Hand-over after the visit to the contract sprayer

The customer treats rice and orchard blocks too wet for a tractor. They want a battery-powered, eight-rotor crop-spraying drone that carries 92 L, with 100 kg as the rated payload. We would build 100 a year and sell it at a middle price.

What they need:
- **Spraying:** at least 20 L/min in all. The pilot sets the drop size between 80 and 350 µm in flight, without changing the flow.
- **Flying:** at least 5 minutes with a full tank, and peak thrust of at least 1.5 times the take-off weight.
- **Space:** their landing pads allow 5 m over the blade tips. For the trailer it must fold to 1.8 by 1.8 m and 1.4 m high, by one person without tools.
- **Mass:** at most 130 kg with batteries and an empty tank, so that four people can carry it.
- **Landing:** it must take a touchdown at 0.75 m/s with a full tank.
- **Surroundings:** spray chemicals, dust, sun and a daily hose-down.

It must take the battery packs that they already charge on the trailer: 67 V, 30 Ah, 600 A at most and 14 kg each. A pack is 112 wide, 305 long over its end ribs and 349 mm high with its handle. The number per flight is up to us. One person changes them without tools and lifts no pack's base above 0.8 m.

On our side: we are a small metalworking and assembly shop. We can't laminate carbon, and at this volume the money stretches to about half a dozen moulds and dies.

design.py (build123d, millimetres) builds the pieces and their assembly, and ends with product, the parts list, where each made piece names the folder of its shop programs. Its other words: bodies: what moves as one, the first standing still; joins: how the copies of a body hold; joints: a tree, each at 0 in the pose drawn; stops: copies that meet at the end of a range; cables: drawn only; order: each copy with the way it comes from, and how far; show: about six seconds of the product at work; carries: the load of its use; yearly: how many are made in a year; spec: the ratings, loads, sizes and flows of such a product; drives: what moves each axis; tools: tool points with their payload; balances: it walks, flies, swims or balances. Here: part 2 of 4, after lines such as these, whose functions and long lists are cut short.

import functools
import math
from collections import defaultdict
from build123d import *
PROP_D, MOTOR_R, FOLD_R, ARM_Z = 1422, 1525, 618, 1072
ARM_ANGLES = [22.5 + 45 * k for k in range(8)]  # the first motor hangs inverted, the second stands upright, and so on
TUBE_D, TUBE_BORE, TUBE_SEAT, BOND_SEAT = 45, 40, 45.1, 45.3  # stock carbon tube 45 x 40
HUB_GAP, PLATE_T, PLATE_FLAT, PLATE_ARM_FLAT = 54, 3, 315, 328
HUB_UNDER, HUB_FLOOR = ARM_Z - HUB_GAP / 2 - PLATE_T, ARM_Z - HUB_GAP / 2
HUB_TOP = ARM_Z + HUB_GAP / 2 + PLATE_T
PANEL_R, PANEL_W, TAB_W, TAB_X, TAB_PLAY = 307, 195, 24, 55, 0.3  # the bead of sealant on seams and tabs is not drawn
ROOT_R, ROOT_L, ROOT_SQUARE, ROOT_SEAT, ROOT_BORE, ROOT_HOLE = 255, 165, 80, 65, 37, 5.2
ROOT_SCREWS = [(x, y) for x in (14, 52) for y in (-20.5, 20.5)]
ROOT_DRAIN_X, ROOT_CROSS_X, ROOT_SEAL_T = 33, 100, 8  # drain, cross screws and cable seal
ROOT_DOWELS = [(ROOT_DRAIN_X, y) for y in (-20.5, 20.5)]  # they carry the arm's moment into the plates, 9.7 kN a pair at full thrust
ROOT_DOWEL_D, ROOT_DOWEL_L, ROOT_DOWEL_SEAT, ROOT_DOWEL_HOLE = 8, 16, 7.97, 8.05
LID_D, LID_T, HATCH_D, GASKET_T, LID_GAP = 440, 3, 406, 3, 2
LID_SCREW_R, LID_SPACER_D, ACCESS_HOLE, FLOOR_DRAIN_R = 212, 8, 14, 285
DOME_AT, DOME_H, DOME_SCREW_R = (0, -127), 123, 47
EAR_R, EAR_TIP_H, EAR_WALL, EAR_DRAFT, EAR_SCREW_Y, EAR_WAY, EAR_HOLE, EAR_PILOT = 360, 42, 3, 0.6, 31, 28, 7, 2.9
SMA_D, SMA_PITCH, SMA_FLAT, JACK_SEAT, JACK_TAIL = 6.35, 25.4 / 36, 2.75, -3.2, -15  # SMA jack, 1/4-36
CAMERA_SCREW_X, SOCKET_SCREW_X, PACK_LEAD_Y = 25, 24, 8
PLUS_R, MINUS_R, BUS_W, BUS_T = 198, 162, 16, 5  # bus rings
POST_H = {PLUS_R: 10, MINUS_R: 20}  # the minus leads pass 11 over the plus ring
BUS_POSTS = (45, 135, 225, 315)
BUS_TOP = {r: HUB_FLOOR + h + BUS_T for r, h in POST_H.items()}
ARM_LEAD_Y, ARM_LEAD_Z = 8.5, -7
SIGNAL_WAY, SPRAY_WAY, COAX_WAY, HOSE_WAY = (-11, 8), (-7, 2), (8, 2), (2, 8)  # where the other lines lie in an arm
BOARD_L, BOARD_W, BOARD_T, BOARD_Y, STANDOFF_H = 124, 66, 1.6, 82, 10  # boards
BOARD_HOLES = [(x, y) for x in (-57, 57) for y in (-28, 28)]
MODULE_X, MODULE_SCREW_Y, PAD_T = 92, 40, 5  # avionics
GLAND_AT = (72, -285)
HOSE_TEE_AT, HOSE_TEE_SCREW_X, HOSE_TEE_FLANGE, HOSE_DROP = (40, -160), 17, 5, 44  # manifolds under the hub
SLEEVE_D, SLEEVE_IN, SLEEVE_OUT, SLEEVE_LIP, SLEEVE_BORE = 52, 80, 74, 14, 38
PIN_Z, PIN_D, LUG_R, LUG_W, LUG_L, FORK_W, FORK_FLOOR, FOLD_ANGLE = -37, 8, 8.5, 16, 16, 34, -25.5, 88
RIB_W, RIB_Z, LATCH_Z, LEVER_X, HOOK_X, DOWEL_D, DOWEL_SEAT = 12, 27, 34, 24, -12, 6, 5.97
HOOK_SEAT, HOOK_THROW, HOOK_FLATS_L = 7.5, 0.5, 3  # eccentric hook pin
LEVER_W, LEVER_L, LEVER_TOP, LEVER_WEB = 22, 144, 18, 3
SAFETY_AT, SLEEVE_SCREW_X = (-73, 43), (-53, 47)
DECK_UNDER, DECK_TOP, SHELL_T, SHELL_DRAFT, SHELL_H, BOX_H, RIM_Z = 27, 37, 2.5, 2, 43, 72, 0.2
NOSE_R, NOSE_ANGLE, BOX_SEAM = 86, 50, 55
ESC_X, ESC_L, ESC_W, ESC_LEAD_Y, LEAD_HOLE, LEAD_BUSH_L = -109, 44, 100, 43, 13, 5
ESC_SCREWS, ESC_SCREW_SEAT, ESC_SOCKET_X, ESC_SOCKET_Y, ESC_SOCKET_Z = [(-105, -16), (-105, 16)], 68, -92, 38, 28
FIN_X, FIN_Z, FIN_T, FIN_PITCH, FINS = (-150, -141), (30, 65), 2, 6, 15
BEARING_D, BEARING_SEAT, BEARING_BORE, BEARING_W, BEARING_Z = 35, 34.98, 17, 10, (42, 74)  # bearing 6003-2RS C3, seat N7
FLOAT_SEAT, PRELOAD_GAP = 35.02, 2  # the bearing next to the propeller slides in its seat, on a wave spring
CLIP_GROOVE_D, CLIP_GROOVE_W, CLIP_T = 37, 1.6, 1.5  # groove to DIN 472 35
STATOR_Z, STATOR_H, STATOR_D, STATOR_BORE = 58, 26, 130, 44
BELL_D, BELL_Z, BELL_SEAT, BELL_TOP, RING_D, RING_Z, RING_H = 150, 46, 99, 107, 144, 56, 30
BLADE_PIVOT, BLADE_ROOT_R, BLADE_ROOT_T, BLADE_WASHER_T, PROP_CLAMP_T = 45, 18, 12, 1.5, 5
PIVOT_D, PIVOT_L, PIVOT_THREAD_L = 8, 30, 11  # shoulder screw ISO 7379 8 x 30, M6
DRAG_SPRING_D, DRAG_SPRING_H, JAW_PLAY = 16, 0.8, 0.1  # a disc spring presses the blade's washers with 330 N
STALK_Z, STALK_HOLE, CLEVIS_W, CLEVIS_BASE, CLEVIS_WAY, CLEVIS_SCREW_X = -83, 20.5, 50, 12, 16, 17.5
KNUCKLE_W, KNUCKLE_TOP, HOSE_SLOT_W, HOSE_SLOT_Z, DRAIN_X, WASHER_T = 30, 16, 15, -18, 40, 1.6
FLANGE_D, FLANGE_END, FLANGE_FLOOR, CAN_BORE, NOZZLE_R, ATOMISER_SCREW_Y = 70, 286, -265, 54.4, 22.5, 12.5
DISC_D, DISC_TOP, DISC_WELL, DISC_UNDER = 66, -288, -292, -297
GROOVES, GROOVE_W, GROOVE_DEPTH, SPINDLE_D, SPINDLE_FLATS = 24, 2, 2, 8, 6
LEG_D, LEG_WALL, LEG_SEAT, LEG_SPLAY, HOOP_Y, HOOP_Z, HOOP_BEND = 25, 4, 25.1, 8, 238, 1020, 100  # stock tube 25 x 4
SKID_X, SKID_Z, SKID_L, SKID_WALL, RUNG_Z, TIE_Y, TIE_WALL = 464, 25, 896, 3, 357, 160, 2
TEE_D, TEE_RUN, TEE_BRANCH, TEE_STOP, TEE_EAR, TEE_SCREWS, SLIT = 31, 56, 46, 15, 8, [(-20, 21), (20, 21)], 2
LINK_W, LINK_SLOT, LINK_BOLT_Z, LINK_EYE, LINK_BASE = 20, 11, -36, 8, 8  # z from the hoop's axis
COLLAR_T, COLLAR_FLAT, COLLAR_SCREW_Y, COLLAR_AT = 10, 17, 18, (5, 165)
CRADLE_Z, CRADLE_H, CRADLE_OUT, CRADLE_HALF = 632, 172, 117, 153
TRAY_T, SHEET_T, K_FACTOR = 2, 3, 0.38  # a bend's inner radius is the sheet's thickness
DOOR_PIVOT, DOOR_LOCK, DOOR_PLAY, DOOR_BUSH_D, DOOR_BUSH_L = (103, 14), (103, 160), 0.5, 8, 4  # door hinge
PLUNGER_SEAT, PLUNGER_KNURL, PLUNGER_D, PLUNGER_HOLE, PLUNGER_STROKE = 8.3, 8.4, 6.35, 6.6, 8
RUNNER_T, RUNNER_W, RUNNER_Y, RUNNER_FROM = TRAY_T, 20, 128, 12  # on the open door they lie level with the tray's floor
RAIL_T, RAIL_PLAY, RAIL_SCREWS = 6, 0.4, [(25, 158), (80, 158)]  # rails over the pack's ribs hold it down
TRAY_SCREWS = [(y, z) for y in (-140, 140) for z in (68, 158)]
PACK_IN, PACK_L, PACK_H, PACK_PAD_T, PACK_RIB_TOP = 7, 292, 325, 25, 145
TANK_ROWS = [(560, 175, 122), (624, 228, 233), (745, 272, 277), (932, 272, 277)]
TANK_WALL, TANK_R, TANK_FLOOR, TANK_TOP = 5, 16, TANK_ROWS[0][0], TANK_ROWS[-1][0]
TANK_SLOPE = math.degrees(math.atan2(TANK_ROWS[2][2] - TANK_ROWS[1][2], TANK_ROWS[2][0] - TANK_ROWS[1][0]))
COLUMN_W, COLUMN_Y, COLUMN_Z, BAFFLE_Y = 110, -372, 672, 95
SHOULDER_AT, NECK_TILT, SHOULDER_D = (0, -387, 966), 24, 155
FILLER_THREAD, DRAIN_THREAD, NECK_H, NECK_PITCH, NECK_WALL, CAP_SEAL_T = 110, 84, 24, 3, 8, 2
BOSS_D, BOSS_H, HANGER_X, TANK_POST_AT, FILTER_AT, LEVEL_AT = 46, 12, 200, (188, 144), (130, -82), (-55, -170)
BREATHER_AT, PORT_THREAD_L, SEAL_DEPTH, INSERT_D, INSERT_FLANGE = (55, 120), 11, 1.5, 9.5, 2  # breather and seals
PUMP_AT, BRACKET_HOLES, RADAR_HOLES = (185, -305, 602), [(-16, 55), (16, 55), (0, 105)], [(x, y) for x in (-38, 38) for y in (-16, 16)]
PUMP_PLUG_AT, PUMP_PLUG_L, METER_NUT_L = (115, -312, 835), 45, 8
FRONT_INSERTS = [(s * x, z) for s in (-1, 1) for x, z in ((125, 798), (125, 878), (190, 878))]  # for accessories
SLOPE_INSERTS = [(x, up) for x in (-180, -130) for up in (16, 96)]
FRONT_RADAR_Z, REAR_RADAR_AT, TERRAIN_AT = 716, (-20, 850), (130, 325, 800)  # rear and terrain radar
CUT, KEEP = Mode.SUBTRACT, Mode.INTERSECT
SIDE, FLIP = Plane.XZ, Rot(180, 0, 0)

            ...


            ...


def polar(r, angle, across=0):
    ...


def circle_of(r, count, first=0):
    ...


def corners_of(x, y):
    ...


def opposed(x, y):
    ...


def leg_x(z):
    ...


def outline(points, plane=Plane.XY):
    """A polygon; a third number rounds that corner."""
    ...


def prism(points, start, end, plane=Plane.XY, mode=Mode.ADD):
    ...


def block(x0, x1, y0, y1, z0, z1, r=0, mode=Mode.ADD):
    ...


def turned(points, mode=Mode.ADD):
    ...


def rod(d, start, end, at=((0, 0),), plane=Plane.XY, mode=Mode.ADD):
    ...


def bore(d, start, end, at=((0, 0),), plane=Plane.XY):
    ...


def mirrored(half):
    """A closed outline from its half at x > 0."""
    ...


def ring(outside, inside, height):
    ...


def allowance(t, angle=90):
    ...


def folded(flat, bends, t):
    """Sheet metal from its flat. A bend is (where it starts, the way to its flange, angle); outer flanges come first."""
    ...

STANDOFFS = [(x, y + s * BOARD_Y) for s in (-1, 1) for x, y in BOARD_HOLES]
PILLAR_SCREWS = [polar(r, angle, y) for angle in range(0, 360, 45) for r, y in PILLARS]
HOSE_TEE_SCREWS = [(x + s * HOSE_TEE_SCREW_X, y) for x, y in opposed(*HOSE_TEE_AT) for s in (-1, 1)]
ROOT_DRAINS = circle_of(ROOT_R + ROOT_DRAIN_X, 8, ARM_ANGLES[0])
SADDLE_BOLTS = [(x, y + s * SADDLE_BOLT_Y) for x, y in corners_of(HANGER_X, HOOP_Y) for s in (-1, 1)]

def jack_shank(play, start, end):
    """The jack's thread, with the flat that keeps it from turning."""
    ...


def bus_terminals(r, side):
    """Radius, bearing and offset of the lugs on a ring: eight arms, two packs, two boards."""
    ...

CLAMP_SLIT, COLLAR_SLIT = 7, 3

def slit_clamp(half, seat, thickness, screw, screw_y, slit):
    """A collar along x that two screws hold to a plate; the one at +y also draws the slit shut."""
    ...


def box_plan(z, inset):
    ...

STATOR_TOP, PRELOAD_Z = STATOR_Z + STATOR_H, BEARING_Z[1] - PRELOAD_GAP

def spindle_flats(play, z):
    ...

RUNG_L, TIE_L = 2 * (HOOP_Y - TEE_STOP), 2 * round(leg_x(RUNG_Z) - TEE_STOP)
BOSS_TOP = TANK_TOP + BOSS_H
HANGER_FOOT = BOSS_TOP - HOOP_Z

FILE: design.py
def make_leg_collar():
    return slit_clamp([(10, -17, 8), (23, -11, 4), (23, COLLAR_FLAT)], LEG_SEAT, COLLAR_T, 4, COLLAR_SCREW_Y, COLLAR_SLIT)


# Cradle

COLLAR_SCREWS = [(y + s * COLLAR_SCREW_Y, z) for y in (-HOOP_Y, HOOP_Y) for z in COLLAR_AT for s in (-1, 1)]


def make_cradle_back():
    with BuildPart() as part:
        block(-HOOP_Y - 26, HOOP_Y + 26, -6, CRADLE_H + 4, 0, SHEET_T, 5)
        block(-88, 88, 55, 120, 0, SHEET_T, 32, CUT)
        for s in (-1, 1):
            prism([(s * 218, 30, 3), (s * 218, 142, 3), (s * 178, 86, 30)], 0, SHEET_T, mode=CUT)
        bore(4.5, 0, SHEET_T, COLLAR_SCREWS)
        bore(5.5, 0, SHEET_T, TRAY_SCREWS)
    return part.part


def tray_flat():
    outer = 2 * TRAY_T
    floor, back = CRADLE_HALF - TRAY_T, outer - COLLAR_FLAT
    def up(z): return floor + allowance(TRAY_T) + z - outer
    def out(y): return back - allowance(TRAY_T) - (floor - y)
    half = [(100, up(5)), (115, up(5), 9), (115, up(CRADLE_H), 3), (out(131), up(CRADLE_H), 3), (out(131), up(55), 3), (back + 3, up(55))]
    with BuildSketch() as flat:
        add(outline(half + [(p[0], -p[1], *p[2:]) for p in reversed(half)]))
        for s in (-1, 1):
            with Locations((58, s * up(88))):
                RectangleRounded(64, 108, 12, mode=CUT)
            with Locations((54, s * 70)):
                RectangleRounded(66, 112, 8, mode=CUT)
            for (x, z), d in [(DOOR_PIVOT, 6.4), (DOOR_LOCK, PLUNGER_HOLE), *[(p, 4.5) for p in RAIL_SCREWS], *[((out(y), z), 6.4) for y, z in TRAY_SCREWS if y > 0]]:
                with Locations((x, s * up(z))):
                    Circle(d / 2, mode=CUT)
    return flat.sketch, [((back, 0), (-1, 0), 90), ((0, floor), (0, 1), 90), ((0, -floor), (0, -1), 90)], TRAY_T


def make_cradle_tray():
    flat, bends, t = tray_flat()
    with BuildPart() as part:
        add(folded(flat.face().split(Plane.ZX, Keep.TOP), bends[:2], t))
        mirror(about=Plane.XZ)
    return part.part


DOOR_HALF = CRADLE_HALF + TRAY_T + DOOR_PLAY
DOOR_HOLES = [(DOOR_PIVOT, DOOR_BUSH_D + 0.3), (DOOR_LOCK, PLUNGER_SEAT)]


def door_flat():
    """x runs up the door."""
    face = DOOR_HALF - SHEET_T
    def inward(x): return face + allowance(SHEET_T) + CRADLE_OUT - SHEET_T - x
    with BuildSketch() as flat:
        RectangleRounded(CRADLE_H, 2 * inward(93), 4, align=(Align.MIN, Align.CENTER))
        for (x, z), d in DOOR_HOLES:
            with Locations((z, inward(x)), (z, -inward(x))):
                Circle(d / 2, mode=CUT)
    return flat.sketch, [((0, face), (0, 1), 90), ((0, -face), (0, -1), 90)], SHEET_T


def make_cradle_door(): return folded(*door_flat())


def make_door_runner():
    with BuildPart() as part:
        block(RUNNER_FROM, CRADLE_H, -RUNNER_W / 2, RUNNER_W / 2, 0, RUNNER_T, 2)
    return part.part


def make_pack_rail():
    """y runs up the cradle."""
    under = PACK_RIB_TOP + RAIL_PLAY
    with BuildPart() as part:
        prism([(10, under, 2), (106, under, 5), (114, under + 3, 1), (114, CRADLE_H - 2, 2), (10, CRADLE_H - 2, 2)], 0, RAIL_T)
        bore(4, 0, RAIL_T, RAIL_SCREWS)
        bore(PLUNGER_HOLE + 0.4, 0, RAIL_T, [DOOR_LOCK])
    return part.part


def make_pack_pad():
    with BuildPart() as part:
        block(-20, 20, -60, 60, 0, PACK_PAD_T, 5)
    return part.part


# Tank

NECK = Pos(SHOULDER_AT) * Rot(NECK_TILT, 0, 0)
PUMP_REACH = -PUMP_AT[1] - TANK_ROWS[1][2] - (PUMP_AT[2] - SHEET_T - TANK_ROWS[1][0]) * tan(TANK_SLOPE) - INSERT_FLANGE / cos(TANK_SLOPE)
PUMP_BRACKET = Pos(PUMP_AT) * Pos(0, 0, -SHEET_T)
PUMP_WALL = PUMP_BRACKET * Pos(0, PUMP_REACH, 0) * Rot(90 + TANK_SLOPE, 0, 0)
RADAR_REACH = TERRAIN_AT[1] - TANK_ROWS[2][2] - INSERT_FLANGE
RADAR_BRACKET = Pos(TERRAIN_AT) * Rot(0, 0, 180)
RADAR_WALL = RADAR_BRACKET * Pos(0, RADAR_REACH, 0) * Rot(90, 0, 0)
RADAR_SEATS = [Pos(0, COLUMN_Y, FRONT_RADAR_Z) * Rot(90, 0, 0), Pos(REAR_RADAR_AT[0], TANK_ROWS[2][2], REAR_RADAR_AT[1]) * Rot(-90, 0, 180)]
ENDS = [Rot(0, 0, 0), Rot(0, 0, 180)]
BRACKET_WALLS = [end * PUMP_WALL for end in ENDS] + [RADAR_WALL]
INSERTS = [seat * Pos(x, y) for seat in RADAR_SEATS for x, y in RADAR_HOLES]
INSERTS += [wall * Pos(x, y, -INSERT_FLANGE) for wall in BRACKET_WALLS for x, y in BRACKET_HOLES]
INSERTS += [Pos(x, -TANK_ROWS[2][2], z) * Rot(90, 0, 0) for x, z in FRONT_INSERTS]
INSERTS += [Pos(0, -TANK_ROWS[1][2], TANK_ROWS[1][0]) * Rot(90 + TANK_SLOPE, 0, 0) * Pos(p) for p in SLOPE_INSERTS]
PORTS = [Pos(x, y, TANK_FLOOR) * FLIP for x, y in opposed(*FILTER_AT)] + [Pos(*at, TANK_TOP) for at in (LEVEL_AT, BREATHER_AT)]
DRAIN = Pos(0, 0, TANK_FLOOR) * FLIP
TANK_HOLES = [(NECK, FILLER_THREAD - 2 * NECK_WALL), (DRAIN, 50), *[(p, 20) for p in PORTS], *[(p, INSERT_D) for p in INSERTS]]


@functools.cache
def tank_body(wall):
    """The tank's outside, or with a wall the room for the liquid."""
    def shrunk(points, plane):
        with BuildSketch(plane) as sketch:
            add(outline(points))
            if wall:
                offset(amount=-wall, kind=Kind.INTERSECTION)
        return sketch.sketch
    with BuildPart() as hopper:
        extrude(shrunk(mirrored([(x, z) for z, x, y in TANK_ROWS]), SIDE), 300, both=True)
        extrude(shrunk(mirrored([(y, z) for z, x, y in TANK_ROWS]), Plane.YZ), 300, both=True, mode=KEEP)
        fillet(hopper.edges(), TANK_R - wall)
    with BuildPart() as column:
        extrude(shrunk([(-200, COLUMN_Z - 22), (-200, 906), (COLUMN_Y, 906), (COLUMN_Y, COLUMN_Z)], Plane.YZ), COLUMN_W / 2 - wall, both=True)
        fillet(column.edges(), 12 - wall)
    with BuildPart() as shoulder:
        r = SHOULDER_D / 2 - wall
        turned([(0, -wall), (r, -wall, 12 - wall), (r, -58 + 0.2 * wall, 30 - wall), (40 - 0.7 * wall, wall - 150), (0, wall - 150)])
    with BuildPart() as part:
        add(hopper.part)
        for x, y in corners_of(1, BAFFLE_Y):  # moulded-in grooves stiffen the walls
            prism([(x * 290, y - 30 - wall), (x * (240 - wall), y - 14 - 0.75 * wall, 10 + wall), (x * (240 - wall), y + 14 + 0.75 * wall, 10 + wall),
                   (x * 290, y + 30 + wall)], TANK_FLOOR, TANK_TOP + 1, mode=CUT)
            fillet(part.edges(Select.NEW), 8 - wall)
        add(column.part)
        fillet(part.edges(Select.NEW), 6 + wall)
        add(NECK * shoulder.part)
        fillet(part.edges(Select.NEW), 3 + wall)
    return part.part


def make_tank():
    with BuildPart() as part:
        add(tank_body(0))
        add(tank_body(TANK_WALL), mode=CUT)
        add([place * Solid.make_cylinder(d / 2, TANK_WALL + 4, Plane.XY.offset(-TANK_WALL - 2)) for place, d in TANK_HOLES], mode=CUT)
    return part.part


def neck_profile(thread):
    r = thread / 2
    return [(r - NECK_WALL, 0), (r + 6, 0), (r + 6, 4), (r, 4), (r, NECK_H - 2), (r - 2, NECK_H), (r - NECK_WALL, NECK_H)]


def neck(thread):
    with BuildPart() as part:
        turned(neck_profile(thread))
        turned([(thread / 2 - 2.2, 4), (thread / 2 + 1, 4), (thread / 2 + 1, 9), (thread / 2 - 2.2, 9)], CUT)
    return part.part


CAP_FLOOR = NECK_H + 0.85 * CAP_SEAL_T


def cap_profile(thread):
    r = thread / 2
    return [(r, 7), (r + 8, 7), (r + 8, CAP_FLOOR + 2), (r + 6, CAP_FLOOR + 4), (0, CAP_FLOOR + 4), (0, CAP_FLOOR), (r, CAP_FLOOR)]


def cap(thread, flutes):
    with BuildPart() as part:
        turned(cap_profile(thread))
        bore(12, 0, 40, circle_of(thread / 2 + 11.5, flutes))
    return part.part


def make_filler_neck(): return neck(FILLER_THREAD)
def make_drain_neck(): return neck(DRAIN_THREAD)
def make_filler_cap(): return cap(FILLER_THREAD, 20)
def make_drain_cap(): return cap(DRAIN_THREAD, 16)
def make_filler_seal(): return ring(FILLER_THREAD + 0.3, FILLER_THREAD - 2 * NECK_WALL, CAP_SEAL_T)
def make_drain_seal(): return ring(DRAIN_THREAD + 0.3, DRAIN_THREAD - 2 * NECK_WALL, CAP_SEAL_T)


PORT_PROFILE = [(12, 0), (22, 0), (22, BOSS_H - 1), (21, BOSS_H), (14.7, BOSS_H), (14.7, BOSS_H - SEAL_DEPTH), (12, BOSS_H - SEAL_DEPTH)]


def make_port_boss():
    with BuildPart() as part:
        turned(PORT_PROFILE)  # M24 x 1.5, recess for O-ring 24 x 2
    return part.part


def bracket_flat(reach, angle):
    """A shelf whose back leg lies on the tank, at reach behind the unit that it carries."""
    setback = 2 * SHEET_T * tan(angle / 2)
    def up(s): return reach - 2 * setback + allowance(SHEET_T, angle) + s
    with BuildSketch() as flat:
        add(outline(mirrored([(28, -28, 5), (28, up(BRACKET_HOLES[0][1] + 5), 10), (12, up(BRACKET_HOLES[2][1] + 9), 5)])))
        with Locations(*opposed(0, 20), *[(x, up(s)) for x, s in BRACKET_HOLES]):
            Circle(2.25, mode=CUT)
    return flat.sketch, [((0, reach - setback), (0, 1), angle)], SHEET_T


def pump_bracket_flat(): return bracket_flat(PUMP_REACH, 90 + TANK_SLOPE)
def radar_bracket_flat(): return bracket_flat(RADAR_REACH, 90)
def make_pump_bracket(): return folded(*pump_bracket_flat())
def make_radar_bracket(): return folded(*radar_bracket_flat())


# Bought units

def make_stator():
    """36 slots, wound."""
    with BuildPart() as part:
        turned([(STATOR_BORE / 2, 0), (28, 0), (28, 9), (38, 9), (38, 0), (43, 0), (44, -5), (60, -5), (61, 0), (STATOR_D / 2, 0), (STATOR_D / 2, STATOR_H),
                (61, STATOR_H), (60, STATOR_H + 5), (44, STATOR_H + 5), (43, STATOR_H), (38, STATOR_H), (38, 17), (28, 17), (28, STATOR_H), (STATOR_BORE / 2, STATOR_H)])
        with PolarLocations(58, 36, 5):
            Box(16, 1.5, 80, mode=CUT)
    return part.part


def make_magnet_ring():
    with BuildPart() as part:
        add(ring(RING_D, STATOR_D + 1.6, RING_H))
        with PolarLocations(STATOR_D / 2, 42):
            Box(7, 1.5, 80, mode=CUT)
    return part.part


def make_speed_controller():
    """Its head caps the cover and stands in the rotor's wash, with the fins. It lifts out, and its leads unplug from its underside."""
    half = ((FINS - 1) * FIN_PITCH + FIN_T) / 2
    with BuildPart() as part:
        block(ESC_X - ESC_L / 2, ESC_X + ESC_L / 2, -ESC_W / 2, ESC_W / 2, DECK_TOP, BOX_SEAM + 1, 4)
        loft([box_plan(BOX_SEAM + 0.3, 0), box_plan(BOX_H - 7, 0), box_plan(BOX_H, 6)], ruled=True)
        prism([(FIN_X[1], FIN_Z[0]), (-139, FIN_Z[0]), (-138, BOX_SEAM + 0.3), (-130, BOX_SEAM + 0.3), (-130, FIN_Z[1]), (FIN_X[1], FIN_Z[1])], -half, half, SIDE)
        with BuildSketch(Plane.XY.offset(FIN_Z[0])), Locations((sum(FIN_X) / 2, 0)), GridLocations(0, FIN_PITCH, 1, FINS):
            Rectangle(FIN_X[1] - FIN_X[0], FIN_T)
        extrude(amount=FIN_Z[1] - FIN_Z[0])
        for s in (-1, 1):
            block(ESC_SOCKET_X - 4.5, ESC_SOCKET_X + 4.5, s * ESC_SOCKET_Y - 11.5, s * ESC_SOCKET_Y + 11.5, ESC_SOCKET_Z, DECK_TOP, 4)
        bore(4.5, DECK_TOP, BOX_H, ESC_SCREWS)
        bore(8, ESC_SCREW_SEAT, BOX_H, ESC_SCREWS)
    return part.part


def make_hinge_bush(): return ring(PIN_D + 2.04, PIN_D + 0.02, LUG_W)
def make_blade_bush(): return ring(10.08, 8.06, BLADE_ROOT_T - 0.5)
def make_blade_washer(): return ring(35, 8.4, BLADE_WASHER_T)
def make_drag_spring(): return ring(DRAG_SPRING_D, 8.2, DRAG_SPRING_H)
def make_nut_washer(): return ring(12, 6.4, WASHER_T)
def make_disc_washer(): return ring(12, 4.3, 1)
def make_bearing_spring(): return ring(34.4, 29, PRELOAD_GAP)
def make_lid_spacer(): return ring(LID_SPACER_D, 4.3, LID_GAP)
def make_stalk_washer(): return ring(18, 6.2, WASHER_T)
def make_standoff(): return ring(4.2, 3, STANDOFF_H)


def ball_row(play, mode):
    with Locations((0, 0, BEARING_W / 2)):
        Torus((BEARING_D + BEARING_BORE) / 4, 2.4 + play, mode=mode)


def make_bearing_inner():
    with BuildPart() as part:
        add(ring(22.8, BEARING_BORE, BEARING_W))
        ball_row(0.03, CUT)
    return part.part


def make_bearing_outer():
    """With its seals, and its balls as one ring"""
    with BuildPart() as part:
        turned([(11.45, 0.3), (15, 0.3), (15, 0), (BEARING_D / 2, 0), (BEARING_D / 2, BEARING_W), (15, BEARING_W), (15, BEARING_W - 0.3), (11.45, BEARING_W - 0.3)])
        ball_row(0, Mode.ADD)
    return part.part


def make_bearing_clip():
    with BuildPart() as part:
        add(ring(CLIP_GROOVE_D, 30.5, CLIP_T))
        block(0, CLIP_GROOVE_D, -5, 5, 0, CLIP_T, mode=CUT)
    return part.part


def make_shaft_nut():
    with BuildPart() as part:
        turned([(8.5, 0), (11.4, 0), (14, -1.5), (14, -5.5), (12, -7), (8.5, -7)])
        with PolarLocations(14, 4):
            Box(4, 4, 16, mode=CUT)
    return part.part


def make_hinge_clip():
    with BuildPart() as part:
        add(ring(12, 6, 0.7))
        block(0, 7, -2.6, 2.6, 0, 0.7, mode=CUT)
    return part.part


def dowel(d, length):
    with BuildPart() as part:
        rod(d, 0, length)
        chamfer(part.edges().filter_by(GeomType.CIRCLE), 0.1 * d)
    return part.part


def make_latch_dowel(): return dowel(DOWEL_D, LEVER_W)
def make_root_dowel(): return dowel(ROOT_DOWEL_D, ROOT_DOWEL_L)


def make_blade_bolt():
    r, tip = PIVOT_D / 2 - 0.015, -PIVOT_L - PIVOT_THREAD_L
    with BuildPart() as part:
        turned([(0, tip), (2.4, tip), (3, tip + 0.6), (3, -PIVOT_L), (r, -PIVOT_L), (r, 0), (6.5, 0), (6.5, 5), (6, 5.5), (0, 5.5)])
        hexagon(4, 2.2, 5.5, CUT)
    return part.part


def make_safety_pin():
    with BuildPart() as part:
        turned([(0, 9), (2, 9), (2, 7), (5.5, 7), (5.5, 4), (4, 3), (4, 0), (2.5, 0), (2.5, -25), (2, -26), (0, -26)])
    return part.part


def hexagon(across, z0, z1, mode=Mode.ADD):
    prism(circle_of(across / 2 / cos(30), 6), z0, z1, mode=mode)


def nut(d, across, height):
    with BuildPart() as part:
        hexagon(across, 0, height)
        bore(d, 0, height)
    return part.part


def make_gland_nut(): return nut(20, 26, 6)
def make_jack_nut(): return nut(SMA_D, 8, 1.8)


def make_lock_nut():
    with BuildPart() as part:
        add(nut(6, 10, 5.2))
        turned([(3, 5.2), (4.7, 5.2), (4.7, 6.3), (4, 7), (3, 7)])
    return part.part


def make_aerial_jack():
    with BuildPart() as part:
        add(jack_shank(0, JACK_SEAT, 8))
        hexagon(8, JACK_SEAT - 2, JACK_SEAT)
        rod(4.5, JACK_TAIL, JACK_SEAT)
    return part.part


def make_access_plug():
    r = ACCESS_HOLE / 2
    with BuildPart() as part:
        turned([(0, 1.5), (r + 1, 1.5), (r + 2, 0), (r, 0), (r, -PLATE_T), (r + 1, -PLATE_T), (r - 0.5, -6), (0, -6)])
    return part.part


def make_blanking_plug():
    with BuildPart() as part:
        turned([(0, -3), (5, -3), (5, 1), (11.5, 1), (12.5, 0), (STALK_HOLE / 2, 0), (STALK_HOLE / 2, -SHELL_T), (11.5, -SHELL_T), (10, -6), (0, -6)])
    return part.part


def rubber_bush(hole, lead_d, length):
    with BuildPart() as part:
        rod(hole + 0.4, 0, length)
        rod(hole + 3, -1.5, 0)
        bore(lead_d + 1, -1.5, length)
    return part.part


def make_lead_bush(): return rubber_bush(LEAD_HOLE, 8, LEAD_BUSH_L)
def make_aerial_bush(): return rubber_bush(EAR_HOLE, 2.5, PLATE_T)


def make_root_seal():
    """Squeezed in the root's bore, it grips the leads and shuts the arm off from the hub."""
    with BuildPart() as part:
        rod(ROOT_BORE + 2, 0, ROOT_SEAL_T)
        bore(8, 0, ROOT_SEAL_T, [(s * ARM_LEAD_Y, ARM_LEAD_Z) for s in (-1, 1)])
        for d, way in ((3, SIGNAL_WAY), (3.5, SPRAY_WAY), (2.5, COAX_WAY)):
            bore(d, 0, ROOT_SEAL_T, [way])
    return part.part


ATOMISER_MOTOR_L = 65


def make_atomiser_motor():
    with BuildPart() as part:
        rod(35, 0, ATOMISER_MOTOR_L)
        bore(SPINDLE_D + 1.06, 0, 30)
        bore(3, 0, 6, opposed(0, ATOMISER_SCREW_Y))
    return part.part


def make_atomiser_spindle():
    shoulder, end = DISC_WELL - FLANGE_FLOOR, DISC_UNDER - FLANGE_FLOOR
    with BuildPart() as part:
        rod(SPINDLE_D + 1, shoulder, 30)
        extrude(spindle_flats(0.04, end), shoulder - end)
        bore(4, end, end + 11)
    return part.part


def make_feed_nozzle():
    with BuildPart() as part:
        turned([(2, -7), (3, -7), (3, 0), (4.5, 0), (4.5, 24), (3, 24), (3, 32), (2, 32)])
    return part.part


def aerial(whip):
    with BuildPart() as part:
        turned([(0, 9), (SMA_D / 2, 9), (SMA_D / 2, 2.2), (5.2, 2.2), (5.2, 0), *whip, (0, whip[-1][1])])
    return part.part


def make_stub_aerial(): return aerial([(13, 0), (13, 8), (11.5, 10), (11, 53, 3)])
def make_rod_aerial(): return aerial([(7.5, 0), (7.5, 2), (6, 4), (6, 30), (5, 34), (4, 155, 2)])


def make_arm_aerial():
    with BuildPart() as part:
        rod(TUBE_D + 8, -8, 8, plane=Plane.YZ)
        turned([(0, -20), (7, -20), (7, -42), (5, -46), (4, -185, 2), (0, -185)])
        bore(TUBE_D, -8, 8, plane=Plane.YZ)
    return part.part


def make_compass():
    with BuildPart() as part:
        turned([(0, 0), (30, 0), (30, 6), (12, 10), (12, 80), (34, 84), (34, 102, 6), (0, 102)])
    return part.part


def make_camera():
    with BuildPart() as part:
        block(-54, 54, -17, 17, 0, 16, 16)
        block(-22, 22, -21, 21, 0, 18, 8)
        bore(22, 12, 16, opposed(37, 0))
        bore(16, 14, 18)
        bore(3, 0, 7, opposed(CAMERA_SCREW_X, 0))
    return part.part


def make_lamp_lens():
    with BuildPart() as part:
        turned([(0, 0), (11, 0), (11, 5, 3), (0, 5)])
    return part.part


def make_pack_connector():
    with BuildPart() as part:
        block(-29, 29, -13, 13, 0, 7, 4)
        block(-22, 22, -12, 12, 7, 28, 6)
        bore(12, 20, 28, opposed(PACK_LEAD_Y, 0))
        bore(3, 0, 6, opposed(SOCKET_SCREW_X, 0))
    return part.part


def lug(d):
    """A tubular lug for a lead of that diameter, leaving along x."""
    with BuildPart() as part:
        block(-6, 16, -5, 5, 0, 2, 2)
        rod(d + 1, 10, 22, [(0, d / 2 + 1)], Plane.YZ)
        bore(5.3, 0, 2)
    return part.part


def make_arm_lug(): return lug(8)
def make_pack_lug(): return lug(11)
def make_board_lug(): return lug(4)


FUSE_OUTLET = (36, 0, 12)


def make_spray_fuse():
    with BuildPart() as part:
        block(-6, 16, -5, 5, 0, 2, 2)
        block(10, 42, -8, 8, 0, FUSE_OUTLET[2], 2)
        bore(5.3, 0, 2)
    return part.part


def make_avionics_fuse(): return make_spray_fuse()


ARM_FUSE_L = 42


def make_arm_fuse():
    """Its body hangs past the ring's edge, and the arm's lead leaves it along x."""
    with BuildPart() as part:
        block(-6, 16, -5, 5, 0, 2, 2)
        block(10, ARM_FUSE_L, -8.5, 8.5, -6.5, 11, 2)
        bore(5.3, 0, 2)
    return part.part


def pillar(across, height):
    with BuildPart() as part:
        hexagon(across, 0, height)
        rod(3, -PLATE_T, 0)
        bore(3, height - 6, height)
    return part.part


def make_bus_post(): return pillar(12, POST_H[PLUS_R])
def make_tall_bus_post(): return pillar(12, POST_H[MINUS_R])
def make_hub_pillar(): return pillar(5.5, HUB_GAP)


def make_flight_controller():
    with BuildPart() as part:
        block(-36, 36, -26, 26, 0, 18, 5)
        chamfer(part.edges().group_by(Axis.Z)[-1], 2)
    return part.part


def make_receiver():
    with BuildPart() as part:
        block(-25, 25, -35, 35, 0, 18, 4)
        block(-6, 6, -45, 45, 0, 3, 3)
        bore(3.4, 0, 3, opposed(0, MODULE_SCREW_Y))
    return part.part


def make_radio():
    with BuildPart() as part:
        add(make_receiver())
        block(-15, 15, -15, 15, 18, 25, 3)
        turned([(6, 20), (14, 20), (14, 25), (6, 25)], CUT)
    return part.part


def make_cable_gland():
    with BuildPart() as part:
        hexagon(24, 0, 5)
        turned([(0, -9), (10, -9), (10, 7), (11.5, 7), (11.5, 26, 4), (0, 26)])
        bore(14, -9, 26)
    return part.part


def make_hose_tee():
    with BuildPart() as part:
        block(-23, 23, -11, 11, -HOSE_TEE_FLANGE, 0, 5)
        block(-11, 11, -11, 11, -HOSE_DROP - 8, 0, 5)
        rod(9, 0, 25, [(0, -HOSE_DROP)], SIDE)
        rod(6, -22, 22, [(0, -HOSE_DROP)], Plane.YZ)
        bore(7, -3, 25, [(0, -HOSE_DROP)], SIDE)
        bore(4.6, -22, 22, [(0, -HOSE_DROP)], Plane.YZ)
        bore(3.4, -HOSE_TEE_FLANGE, 0, opposed(HOSE_TEE_SCREW_X, 0))
    return part.part


PACK_TOP = TRAY_T + PACK_H


def make_battery_pack():
    half, out = PACK_L / 2, CRADLE_OUT - RUNNER_T - 0.2
    mid = (PACK_IN + out) / 2
    with BuildPart() as part:
        block(PACK_IN, out, -half, half, TRAY_T, PACK_TOP - 45, 8)
        block(PACK_IN - 2, out + 2, -half - 2, half + 2, PACK_TOP - 45, PACK_TOP, 10)
        chamfer(part.edges().group_by(Axis.Z)[-1], 5)
        prism(mirrored([(120, PACK_TOP), (100, PACK_TOP + 24, 6)]), mid - 14, mid + 14, Plane.YZ)
        block(mid - 15, mid + 15, -60, 60, PACK_TOP, PACK_TOP + 14, mode=CUT)
        for x in (15, 97):
            block(x, x + 11, 0.5 - CRADLE_HALF, CRADLE_HALF - 0.5, 25, PACK_RIB_TOP)
        for s in (-1, 1):
            block(mid - 22, mid + 22, s * (half - 3), s * half, 40, PACK_TOP - 70, mode=CUT)
        prism([(out - 14, 0), (out + 1, 0), (out + 1, 15)], -half, half, SIDE, CUT)
        prism([(PACK_IN + 10, 0), (PACK_IN - 2, 6), (PACK_IN - 2, 0)], -half, half, SIDE, CUT)
        block(out - 2, out, -110, 110, CRADLE_H + 15, PACK_TOP - 60, mode=CUT)
    return part.part


def make_plunger_body():
    """z = 0 is the door's outer face."""
    with BuildPart() as part:
        rod(PLUNGER_KNURL, -1.5, 0)
        rod(10.3, 0, 11)
        bore(PLUNGER_D + 0.08, -1.5, 11)
    return part.part


def make_plunger_pin():
    r, tip = PLUNGER_D / 2, 0.1 - SHEET_T - PLUNGER_STROKE
    with BuildPart() as part:
        turned([(0, tip), (r, tip, 1.5), (r, 11), (6.35, 11), (6.35, 15, 1), (0, 15)])
    return part.part


def clinch_nut(d, shank, body):
    with BuildPart() as part:
        rod(shank, -0.9, 0)
        rod(body, 0, 2)
        bore(d, -0.9, 2)
    return part.part


def make_clinch_nut(): return clinch_nut(5, 6.4, 8.7)
def make_lid_nut(): return clinch_nut(4, 5.4, 7.9)
def make_door_bush(): return ring(DOOR_BUSH_D, 5.3, DOOR_BUSH_L)


def make_tank_boss():
    with BuildPart() as part:
        turned([(0, 0), (BOSS_D / 2, 0), (BOSS_D / 2, 3), (14.5, BOSS_H), (3, BOSS_H), (3, 2), (0, 2)])
    return part.part


def make_tank_insert():
    with BuildPart() as part:
        rod(INSERT_D, -10, 0)
        rod(18, 0, INSERT_FLANGE)
        bore(4, -7, INSERT_FLANGE)
    return part.part


def make_port_seal():
    with BuildPart() as part:
        Torus(13, 1)
    return part.part


def make_breather_valve():
    with BuildPart() as part:
        turned([(0, -PORT_THREAD_L), (12, -PORT_THREAD_L), (12, 0), (18, 0), (18, 24, 5), (0, 24)])
    return part.part


BOWL_Z, BOWL_END = 64, 124


def make_filter_head():
    with BuildPart() as part:
        turned([(8, -PORT_THREAD_L), (12, -PORT_THREAD_L), (12, 0), (22, 0), (22, BOWL_Z - 14), (29, BOWL_Z - 12), (29, BOWL_Z), (8, BOWL_Z)])
        rod(11, 15, 40, [(0, 18)], SIDE)
        bore(9, 0, 40, [(0, 18)], SIDE)
    return part.part


def make_filter_bowl():
    with BuildPart() as part:
        turned([(23, BOWL_Z), (26, BOWL_Z), (24.5, BOWL_END, 5), (0, BOWL_END), (0, BOWL_END - 3), (21.5, BOWL_END - 3, 3)])
    return part.part


def make_filter_mesh(): return ring(28, 26, BOWL_END - 3 - BOWL_Z)


def make_level_sensor():
    with BuildPart() as part:
        rod(24, -PORT_THREAD_L, 0)
        block(-32, 32, -24, 24, 0, 48, 10)
        chamfer(part.edges().group_by(Axis.Z)[-1], 6)
    return part.part


PUMP_IN_Z, PUMP_OUT_Z, PUMP_H = 10, 33, 116


def make_pump():
    with BuildPart() as part:
        block(-26, 26, -26, 26, 0, 46, 10)
        turned([(0, 46), (27, 46), (27, 52), (24, 52), (24, PUMP_H, 4), (0, PUMP_H)])
        block(-34, -15, -14, 14, 52, 100, 3)  # driver
        block(20, 68, -13, 13, 20, 44, 8)
        rod(24, 44, 95, [(55, 0)])  # pulsation damper
        rod(11, -42, -26, [(0, PUMP_IN_Z)], Plane.YZ)
        bore(30.2, 6, 40)
        bore(8.06, 40, 100)
        bore(9, -42, 0, [(0, PUMP_IN_Z)], Plane.YZ)
        bore(12, -26, 0, [(0, PUMP_OUT_Z)], Plane.YZ)
        bore(4, 0, 8, opposed(0, 20))
    return part.part


def make_pump_impeller():
    with BuildPart() as part:
        rod(14, 6.1, 39.9)
        rod(8, 39.9, 99.9)
        with Locations((0, 0, 23)), PolarLocations(10, 6):
            Box(9.6, 2, 33.8)
    return part.part


def make_flow_meter():
    with BuildPart() as part:
        block(-38, -METER_NUT_L, -17, 17, -13, 12, 4)
        rod(9, -52, 8, plane=Plane.YZ)
        bore(7, -52, 8, plane=Plane.YZ)
    return part.part


def make_meter_nut():
    """Captive on the meter's neck, it screws into the pump while the meter stands still."""
    with BuildPart() as part:
        prism(circle_of(17 / 2 / cos(30), 6), -METER_NUT_L, 0, Plane.YZ)
        rod(12, 0, 8, plane=Plane.YZ)
        bore(9, -METER_NUT_L, 8, plane=Plane.YZ)
    return part.part


def make_pump_plug():
    with BuildPart() as part:
        turned([(0, 0), (4, 0), (6, 8), (6, 18), (7, 18), (7, 27), (6, 27), (6, PUMP_PLUG_L - 8), (4, PUMP_PLUG_L), (0, PUMP_PLUG_L)])
    return part.part


def make_obstacle_radar():
    with BuildPart() as part:
        block(-32, 32, -42, 24, 0, 32, 6)
        chamfer(part.edges().group_by(Axis.Z)[-1], 3)
        block(-45, 45, -24, 24, 0, 4, 4)
        bore(4.5, 0, 4, RADAR_HOLES)
    return part.part


def make_terrain_radar():
    with BuildPart() as part:
        block(-36, 36, -30, 30, -22, 0, 6)
        bore(4, 0, -8, opposed(0, 20))
    return part.part

# Screws: standard, diameter, length. Machine screws are class 10.9, black zinc-nickel plated, with thread lock; named by size alone
SCREWS = {"Button screw M3x6": ("ISO7380", 3, 6), "Button screw M3x8": ("ISO7380", 3, 8), "Button screw M3x10": ("ISO7380", 3, 10),
          "Button screw M4x8": ("ISO7380", 4, 8), "Button screw M4x12": ("ISO7380", 4, 12), "Button screw M4x16": ("ISO7380", 4, 16),
          "Button screw M4x22": ("ISO7380", 4, 22), "Button screw M5x8": ("ISO7380", 5, 8), "Button screw M5x18": ("ISO7380", 5, 18),
          "Button screw M5x12": ("ISO7380", 5, 12), "Button screw M5x45": ("ISO7380", 5, 45), "Button screw M6x18": ("ISO7380", 6, 18),
          "Cap screw M6x30": ("ISO4762", 6, 30), "Cap screw M5x35": ("ISO4762", 5, 35), "Cap screw M6x16": ("ISO4762", 6, 16),
          "Clamp screw": ("ISO10642", 5, 40), "Dome screw": ("TAPPING", 3.5, 13), "Ear screw": ("TAPPING", 3.5, 13),
          "Button screw M4x10": ("ISO7380", 4, 10), "Button screw M4x14": ("ISO7380", 4, 14), "Cap screw M5x25": ("ISO4762", 5, 25),
          "Locating screw": ("ISO4026", 4, 8), "Hook set screw": ("ISO4026", 4, 6), "Cap screw M3x16": ("ISO4762", 3, 16),
          "Cap screw M4x40": ("ISO4762", 4, 40)}


def make_screw(name):
    standard, d, length = SCREWS[name]
    r, wide = d / 2, d * (0.95 if d < 6 else 0.875)
    head = {"ISO7380": [(r, 0), (wide, 0), (wide, 0.1 * d), (0.75 * d, 0.35 * d), (0.4 * d, 0.55 * d)],
            "TAPPING": [(r, 0), (wide, 0), (wide, r), (0.6 * d, 0.8 * d)],
            "ISO4762": [(r, 0), (0.75 * d + 0.5, 0), (0.75 * d + 0.5, d)],
            "ISO10642": [(r, -0.62 * d), (1.12 * d, 0)], "ISO4026": [(r, 0)]}[standard]
    top = head[-1][1]
    with BuildPart() as part:
        turned([(0, -length), (0.38 * d, -length), (r, 0.12 * d - length), *head, (0, top)])
        hexagon(0.55 * d, top - 0.4 * d, top, CUT)
    return part.part


# Where the copies stand, how they are joined, and the order in which they go in

PLACES, BODIES = defaultdict(list), defaultdict(list, frame=[])
JOINS, JOINTS, STOPS, DRIVES, CABLES, ORDER = [], [], [], [], [], []
UP, DOWN, X, Y = (0, 0, 1), (0, 0, -1), (1, 0, 0), (0, 1, 0)
ALONG_X, ALONG_Y, AGAINST_Y, HERE = Plane.YZ.location, Rot(-90, 0, 0), Rot(90, 0, 0), Location()


def spot(place, *point):
    return [round(v, 3) for v in (place * Pos(*point)).position]


def aim(place, way=UP):
    return [round(v, 6) for v in (place * Pos(way)).position - place.position]


def fit(name, place, body="frame"):
    PLACES[name].append(place)
    BODIES[body].append(f"{name}-{len(PLACES[name])}")
    return BODIES[body][-1]


def put(steps, name, places, travel, way=UP, body="frame"):
    """Fits copies, each coming from the given way in its own coordinates."""
    many = isinstance(places, list)
    ways, names = defaultdict(list), []
    for place in places if many else [places]:
        names.append(fit(name, place, body))
        ways[tuple(aim(place, way))].append(names[-1])
    steps += [{"put": copies, "from": list(w), "travel": travel} for w, copies in ways.items()]
    return names if many else names[0]


def screw(steps, name, face, points, body="frame"):
    return put(steps, name, [face * Pos(p) for p in points], SCREWS[name][2] + 6, body=body)


def group(steps, label, inner, way, travel):
    steps += [{"group": label, "steps": inner}, {"put": ["@" + label], "from": list(way), "travel": travel}]


def join(first, others, kind):
    JOINS.extend([first, other, kind] for other in (others if isinstance(others, list) else [others]))


def joint(name, on, place, kind="hinge", **more):
    """A joint along the z of place; the body that it moves has the joint's name."""
    JOINTS.append({"name": name, "type": kind, "on": on, "moves": name, "at": spot(place, 0, 0, 0), "axis": aim(place), **more})


def stop(name, at, first, second):
    STOPS.append({"joint": name, "at": at, "between": [first, second]})


def leg_place(z, y=0):
    """On the legs at +x, z running up along them."""
    return Pos(leg_x(z), y, z) * Rot(0, -LEG_SPLAY, 0)


CRADLE = leg_place(CRADLE_Z)
HUB, FLOOR = Pos(0, 0, HUB_UNDER), Pos(0, 0, HUB_FLOOR)
LID = Pos(0, 0, HUB_TOP + LID_GAP)
ARMS, SPRAY_ARMS = range(1, 9), (2, 4, 6, 8)


def build_undercarriage(steps):
    def tee(inner, place, travel, way):
        name = put(inner, "Tube tee", place, travel, way)
        tees.append(place)
        return name
    tees = []
    ties = put(steps, "Cross tie", [Pos(-TIE_L / 2, y, RUNG_Z) * ALONG_X for y in (-TIE_Y, TIE_Y)], 30)
    rungs = []
    for k, side in enumerate(ENDS):
        inner = []
        rungs.append(put(inner, "Rung", side * leg_place(RUNG_Z, -RUNG_L / 2) * ALONG_Y, 30))
        for s, tie in zip((-1, 1), ties[::1 - 2 * k]):
            place = side * Plane((leg_x(RUNG_Z), s * TIE_Y, RUNG_Z), (0, s, 0), (-1, 0, 0)).location
            join(tee(inner, place, 110, X), [rungs[k], tie], "clamp")
        group(steps, f"rung {k + 1}", inner, aim(side, X), 50)
    skid_tees, hoops = defaultdict(list), {}
    for end in (-1, 1):
        inner = []
        hoops[end] = put(inner, "Leg hoop", Pos(0, end * HOOP_Y, HOOP_Z), 30)
        for k, side in enumerate(ENDS):
            s = end * (1 - 2 * k)
            for z in reversed(COLLAR_AT):
                collar = put(inner, "Leg collar", side * CRADLE * Pos(0, s * HOOP_Y, z) * Rot(0, -90, 0), 640 + z, (-1, 0, 0))
                join(collar, hoops[end], "clamp")
            place = side * leg_place(RUNG_Z, s * HOOP_Y) * Plane((0, 0, 0), DOWN, (0, -s, 0)).location
            join(tee(inner, place, 380, X), [hoops[end], rungs[k]], "clamp")
            skid_tees[k].append(tee(inner, side * leg_place(SKID_Z, s * HOOP_Y) * Rot(0, 0, 90), 45, DOWN))
            join(skid_tees[k][-1], hoops[end], "clamp")
        group(steps, "front hoop" if end < 0 else "rear hoop", inner, (0, end, 0), 60)
    for k, side in enumerate(ENDS):
        skid = put(steps, "Skid", side * Pos(SKID_X, -SKID_L / 2, SKID_Z) * ALONG_Y, 760)
        join(skid, skid_tees[k], "clamp")
        feet = [side * Pos(SKID_X, s * SKID_L / 2, SKID_Z) * Rot(-s * 90, 0, 0) for s in (-1, 1)]
        join(skid, put(steps, "Skid foot", feet, 55), "press")
    for place in tees:
        screw(steps, "Button screw M4x16", place * AGAINST_Y * Pos(0, 0, TEE_EAR), TEE_SCREWS)
    return hoops


FILTERS = [end * Pos(*FILTER_AT, TANK_FLOOR - BOSS_H) * Rot(0, 180, 0) for end in ENDS]
PUMPS = [end * Pos(PUMP_AT) for end in ENDS]
LEVEL_SENSOR = PORTS[2] * Pos(0, 0, BOSS_H)
HANGERS = [Pos(x, y, HOOP_Z) for x, y in corners_of(HANGER_X, HOOP_Y)]


def build_tank():
    steps = []
    tank = put(steps, "Tank", HERE, 30)
    bosses = [Pos(x, y, TANK_TOP) for x, y in corners_of(HANGER_X, HOOP_Y) + corners_of(*TANK_POST_AT)]
    for name, places in (("Tank boss", bosses), ("Port boss", PORTS), ("Filler neck", [NECK]), ("Drain neck", [DRAIN]), ("Tank insert", INSERTS)):
        join(tank, put(steps, name, places, 40), "weld")
    put(steps, "Port seal", [port * Pos(0, 0, BOSS_H - SEAL_DEPTH / 2) for port in PORTS], 20)
    put(steps, "Breather valve", PORTS[3] * Pos(0, 0, BOSS_H), 50)
    for kind, place, body in (("Filler", NECK, "filler cap"), ("Drain", DRAIN, "frame")):
        inner = []
        join(put(inner, f"{kind} cap", place, 40, body=body), put(inner, f"{kind} seal", place * Pos(0, 0, NECK_H), 30, DOWN, body), "press")
        group(steps, f"{kind.lower()} closure", inner, aim(place), 40)
    joint("filler cap", "frame", NECK, "screw", pitch=NECK_PITCH, range=[0, 2520], comes_out=True)
    put(steps, "Level sensor", LEVEL_SENSOR, 70)
    for seat in RADAR_SEATS:
        put(steps, "Obstacle radar", seat * Pos(0, 0, INSERT_FLANGE), 40)
        screw(steps, "Button screw M4x12", seat * Pos(0, 0, INSERT_FLANGE + 4), RADAR_HOLES)
    put(steps, "Pump bracket", [end * PUMP_BRACKET for end in ENDS], 80, (0, -1, 0))
    put(steps, "Radar bracket", RADAR_BRACKET, 40, (0, -1, 0))
    for wall in BRACKET_WALLS:
        screw(steps, "Button screw M4x10", wall * Pos(0, 0, SHEET_T), BRACKET_HOLES)
    put(steps, "Terrain radar", RADAR_BRACKET, 80, (0, -1, 0))
    screw(steps, "Button screw M4x10", RADAR_BRACKET * Pos(0, 0, SHEET_T), opposed(0, 20))
    for n, place in enumerate(PUMPS, 1):
        unit = [fit("Pump", place), fit("Pump impeller", place, f"pump {n}")]
        steps.append({"put": unit, "from": aim(place, (0, -1, 0)), "travel": 90})
        screw(steps, "Button screw M4x10", place * Pos(0, 0, -SHEET_T) * FLIP, opposed(0, 20))
        outlet = place * Pos(-26, 0, PUMP_OUT_Z)
        steps.append({"put": [fit("Flow meter", outlet), fit("Meter nut", outlet)], "from": aim(place, (-1, 0, 0)), "travel": 25})
        joint(f"pump {n}", "frame", place * Pos(0, 0, 70))
        DRIVES.append({"joint": f"pump {n}", "by": unit, "rated": 0.3, "peak": 0.6, "speed": 24000})
    put(steps, "Tank link", HANGERS, 60)
    put(steps, "Cap screw M6x16", [place * Pos(0, 0, HANGER_FOOT + LINK_BASE) for place in HANGERS], 100)
    put(steps, "Tank post", [Pos(x, y, BOSS_TOP) for x, y in corners_of(*TANK_POST_AT)], 100)
    return steps


def hang_tank(steps):
    """Without its filters, the tank goes in and comes out under the closed hub."""
    steps += [{"group": "tank", "steps": build_tank()}, {"put": ["@tank"], "path": [[0, 0, -70], [0, -900, 0]]}]
    for hanger in HANGERS:
        eye = hanger * Pos(0, 0, LINK_BOLT_Z) * (ALONG_Y if hanger.position.Y > 0 else AGAINST_Y)
        screw(steps, "Cap screw M6x30", eye * Pos(0, 0, LINK_W / 2), [(0, 0)])
        put(steps, "Lock nut", eye * FLIP * Pos(0, 0, LINK_W / 2), 15)
    put(steps, "Cap screw M6x16", [FLOOR * Pos(p) for p in corners_of(*TANK_POST_AT)], 90)
    put(steps, "Access plug", [Pos(*p, HUB_TOP) for p in corners_of(*TANK_POST_AT)], 20)
    for place in FILTERS:
        steps.append({"put": [fit("Filter head", place), fit("Filter mesh", place * Pos(0, 0, BOWL_Z)), fit("Filter bowl", place)], "from": list(DOWN), "travel": 40})
    put(steps, "Pump plug", [end * Pos(PUMP_PLUG_AT) for end in ENDS], 40, (0, -1, 0))


def panel_place(angle):
    return Rot(0, 0, angle) * Pos(PANEL_R, 0, ARM_Z) * ALONG_X


def ear_place(angle):
    return Rot(0, 0, angle) * Pos(EAR_R, 0, HUB_TOP)


def fold_place(angle):
    return Rot(0, 0, angle) * Pos(FOLD_R, 0, ARM_Z)


def lug_place(r, angle, across):
    """The boards' minus lugs point inward, all else outward."""
    return Pos(*polar(r, angle, across), BUS_TOP[r]) * Rot(0, 0, angle + 180 * (r == MINUS_R and angle in (90, 270)))


POWER_BOARD, SPRAY_BOARD = (Pos(0, s * BOARD_Y, HUB_UNDER + STANDOFF_H) for s in (-1, 1))


def sleeve_screws(steps, fold, x, body):
    for side in (ALONG_Y, AGAINST_Y):
        screw(steps, "Button screw M3x6", fold * side * Pos(0, 0, SLEEVE_D / 2), [(x, 0)], body)


def build_hub_floor():
    steps = []
    plate = put(steps, "Bottom plate", HUB, 20)
    join(plate, put(steps, "Standoff", [HUB * Pos(p) for p in STANDOFFS], 20, DOWN), "press")
    put(steps, "Cable gland", [FLOOR * Pos(p) for p in opposed(*GLAND_AT)], 20)
    put(steps, "Gland nut", [HUB * Pos(p) * FLIP for p in opposed(*GLAND_AT)], 20)
    put(steps, "Hose tee", [end * HUB * Pos(HOSE_TEE_AT) for end in ENDS], 20, DOWN)
    put(steps, "Button screw M3x8", [HUB * Pos(*p, -HOSE_TEE_FLANGE) * FLIP for p in HOSE_TEE_SCREWS], 14)
    put(steps, "Hub pillar", [FLOOR * Pos(p) for p in PILLAR_SCREWS], 20)
    for n, angle in enumerate(ARM_ANGLES, 1):
        inner, fold, root = [], fold_place(angle), Rot(0, 0, angle) * Pos(ROOT_R, 0, 0)
        socket = put(inner, "Arm root", root * Pos(0, 0, ARM_Z) * ALONG_X, 20)
        for side in (HERE, FLIP):
            middle = root * Pos(0, 0, ARM_Z) * side
            join(socket, put(inner, "Root dowel", [middle * Pos(*p, HUB_TOP - ARM_Z - ROOT_DOWEL_L) for p in ROOT_DOWELS], 20), "press")
        tube = put(inner, "Stub tube", fold, 120, X)
        for side in (ALONG_Y, AGAINST_Y):
            screw(inner, "Button screw M4x8", root * Pos(0, 0, ARM_Z) * side * Pos(0, 0, HUB_GAP / 2), [(ROOT_CROSS_X, 0)])
        join(socket, put(inner, "Root seal", root * Pos(1, 0, ARM_Z) * ALONG_X, 20, DOWN), "press")
        sleeve = put(inner, "Inner hinge", fold, 80, X)
        join(tube, [socket, sleeve], "glue")
        sleeve_screws(inner, fold, SLEEVE_SCREW_X[0], "frame")
        seat = fold * Pos(HOOK_X, 0, LATCH_Z - HOOK_THROW)
        put(inner, "Hook pin", seat * AGAINST_Y, 45)
        screw(inner, "Hook set screw", seat * Pos(HOOK_SEAT / 2 - 0.02 + SCREWS["Hook set screw"][2], 0) * ALONG_X, [(0, 0)])
        group(steps, f"root {n}", inner, UP, 80)
        screw(steps, "Button screw M5x12", HUB * root * FLIP, ROOT_SCREWS)
    join(plate, put(steps, "Lead bush", [HUB * Pos(ROOT_DRAINS[n - 1]) for n in SPRAY_ARMS], 15, DOWN), "press")
    return steps


def build_hub(steps):
    screw(steps, "Cap screw M5x35", FLOOR, SADDLE_BOLTS)
    for name, post, r in (("Minus ring", "Tall bus post", MINUS_R), ("Plus ring", "Bus post", PLUS_R)):
        posts = [polar(r, a) for a in BUS_POSTS]
        put(steps, post, [FLOOR * Pos(p) for p in posts], 70)
        put(steps, name, Pos(0, 0, BUS_TOP[r] - BUS_T), 80)
        screw(steps, "Button screw M3x10", Pos(0, 0, BUS_TOP[r]), posts)
    for r, side, arm_end, feeds in ((MINUS_R, -1, "Arm lug", ("Board lug", "Board lug")), (PLUS_R, 1, "Arm fuse", ("Avionics fuse", "Spray fuse"))):
        lugs = [lug_place(*t) for t in bus_terminals(r, side)]
        for name, places in ((arm_end, lugs[:8]), ("Pack lug", lugs[8:10]), *zip(feeds, lugs[10:])):
            put(steps, name, places, 70)
        put(steps, "Button screw M5x8", [p * Pos(0, 0, 2) for p in lugs], 70)
    for name, place in (("Power board", POWER_BOARD), ("Spray board", SPRAY_BOARD)):
        put(steps, name, place, 80)
        screw(steps, "Button screw M3x6", place * Pos(0, 0, BOARD_T), BOARD_HOLES)
    pad = put(steps, "Damping pad", FLOOR, 80)
    join(pad, ["Bottom plate-1", put(steps, "Flight controller", FLOOR * Pos(0, 0, PAD_T), 80)], "glue")
    put(steps, "Radio", FLOOR * Pos(MODULE_X, 0), 80)
    put(steps, "Receiver", FLOOR * Pos(-MODULE_X, 0), 80)
    screw(steps, "Button screw M3x6", FLOOR * Pos(0, 0, 3), corners_of(MODULE_X, MODULE_SCREW_Y))
    for angle in range(0, 360, 45):
        inner, place = [], panel_place(angle)
        outside = place * Pos(0, 0, PLATE_T)
        if angle == 90:
            put(steps, "Tail panel", place, 80, Y)
            continue
        if angle == 270:
            put(inner, "Nose panel", place, 20)
            unit = [fit("Camera", outside), *[fit("Lamp lens", outside * Pos(x, 0, 12)) for x in (-37, 37)]]
            inner.append({"put": unit, "from": aim(place), "travel": 20})
            screw(inner, "Button screw M3x8", place * FLIP, opposed(CAMERA_SCREW_X, 0))
        elif angle % 180 == 0:
            put(inner, "Side panel", place, 20)
            put(inner, "Pack connector", outside, 20)
            screw(inner, "Button screw M3x8", place * FLIP, opposed(SOCKET_SCREW_X, 0))
        else:
            panel = put(inner, "Corner panel", place, 20)
            join(panel, put(inner, "Aerial bush", place * Pos(0, HUB_TOP - ARM_Z - EAR_WAY), 15, DOWN), "press")
            ear = []
            put(ear, "Aerial ear", ear_place(angle), 20)
            ear.append({"put": [fit("Aerial jack", ear_place(angle))], "path": [[0, 0, -14], aim(ear_place(angle), (-70, 0, 0))]})
            put(ear, "Jack nut", ear_place(angle), 15)
            group(inner, f"ear {angle // 90 + 1}", ear, aim(place), 20)
            screw(inner, "Ear screw", place * Pos(0, HUB_TOP - ARM_Z - EAR_WAY) * FLIP, opposed(EAR_SCREW_Y, 0))
        group(steps, f"panel {angle // 45 + 1}", inner, UP, 80)
    inner, ceiling = [], Pos(0, 0, HUB_TOP - PLATE_T)
    join(put(inner, "Top plate", ceiling, 20), put(inner, "Lid nut", [ceiling * Pos(p) * FLIP for p in circle_of(LID_SCREW_R, 8, 22.5)], 10), "press")
    group(steps, "hub ceiling", inner, UP, 50)
    for angle in ARM_ANGLES:
        screw(steps, "Button screw M5x12", Rot(0, 0, angle) * Pos(ROOT_R, 0, HUB_TOP), ROOT_SCREWS)
    screw(steps, "Button screw M3x8", Pos(0, 0, HUB_TOP), PILLAR_SCREWS)
    put(steps, "Rod aerial", [ear_place(a) for a in (45, 135)], 40)
    put(steps, "Stub aerial", [ear_place(a) for a in (225, 315)], 40)


def build_lid(steps):
    inner, top = [], LID * Pos(0, 0, LID_T)
    lid = put(inner, "Lid", LID, 20)
    join(lid, put(inner, "Compass", top * Pos(DOME_AT), 20), "glue")
    put(inner, "Dome", top * Pos(DOME_AT), 120)
    screw(inner, "Dome screw", LID * Pos(DOME_AT) * FLIP, circle_of(DOME_SCREW_R, 3, -90))
    put(steps, "Lid gasket", Pos(0, 0, HUB_TOP), 170)
    put(steps, "Lid spacer", [Pos(*p, HUB_TOP) for p in circle_of(LID_SCREW_R, 8, 22.5)], 20)
    group(steps, "lid", inner, UP, 190)
    screw(steps, "Button screw M4x12", top, circle_of(LID_SCREW_R, 8, 22.5))


def head_place(n):
    return Rot(0, 0, ARM_ANGLES[n - 1]) * Pos(MOTOR_R, 0, ARM_Z) * (FLIP if n % 2 else HERE)


def build_motor(n):
    steps, head, arm, rotor = [], head_place(n), f"fold {n}", f"rotor {n}"
    carrier = put(steps, "Stator carrier", head, 20, body=arm)
    inner_rings = []
    for z, way in zip(BEARING_Z, (DOWN, UP)):
        rings = [fit("Bearing outer", head * Pos(0, 0, z), arm), fit("Bearing inner", head * Pos(0, 0, z), rotor)]
        steps.append({"put": rings, "from": aim(head, way), "travel": 30})
        inner_rings.append(rings[1])
        if way == DOWN:
            join(carrier, rings[0], "press")
            put(steps, "Bearing clip", head * Pos(0, 0, z - CLIP_T), 20, DOWN, arm)
            put(steps, "Bearing spring", head * Pos(0, 0, PRELOAD_Z), 30, body=arm)
            put(steps, "Bearing spacer", head * Pos(0, 0, z + BEARING_W), 45, body=rotor)
    stator = put(steps, "Stator", head * Pos(0, 0, STATOR_Z), 45, body=arm)
    join(carrier, stator, "glue")
    join(put(steps, "Motor shaft", head, 70, body=rotor), inner_rings, "press")
    put(steps, "Shaft nut", head * Pos(0, 0, BEARING_Z[0]), 20, DOWN, rotor)
    joint(rotor, arm, head * Pos(0, 0, STATOR_Z))
    DRIVES.append({"joint": rotor, "by": [stator, f"Magnet ring-{n}"], "rated": 16, "peak": 35, "speed": 15000})
    return steps
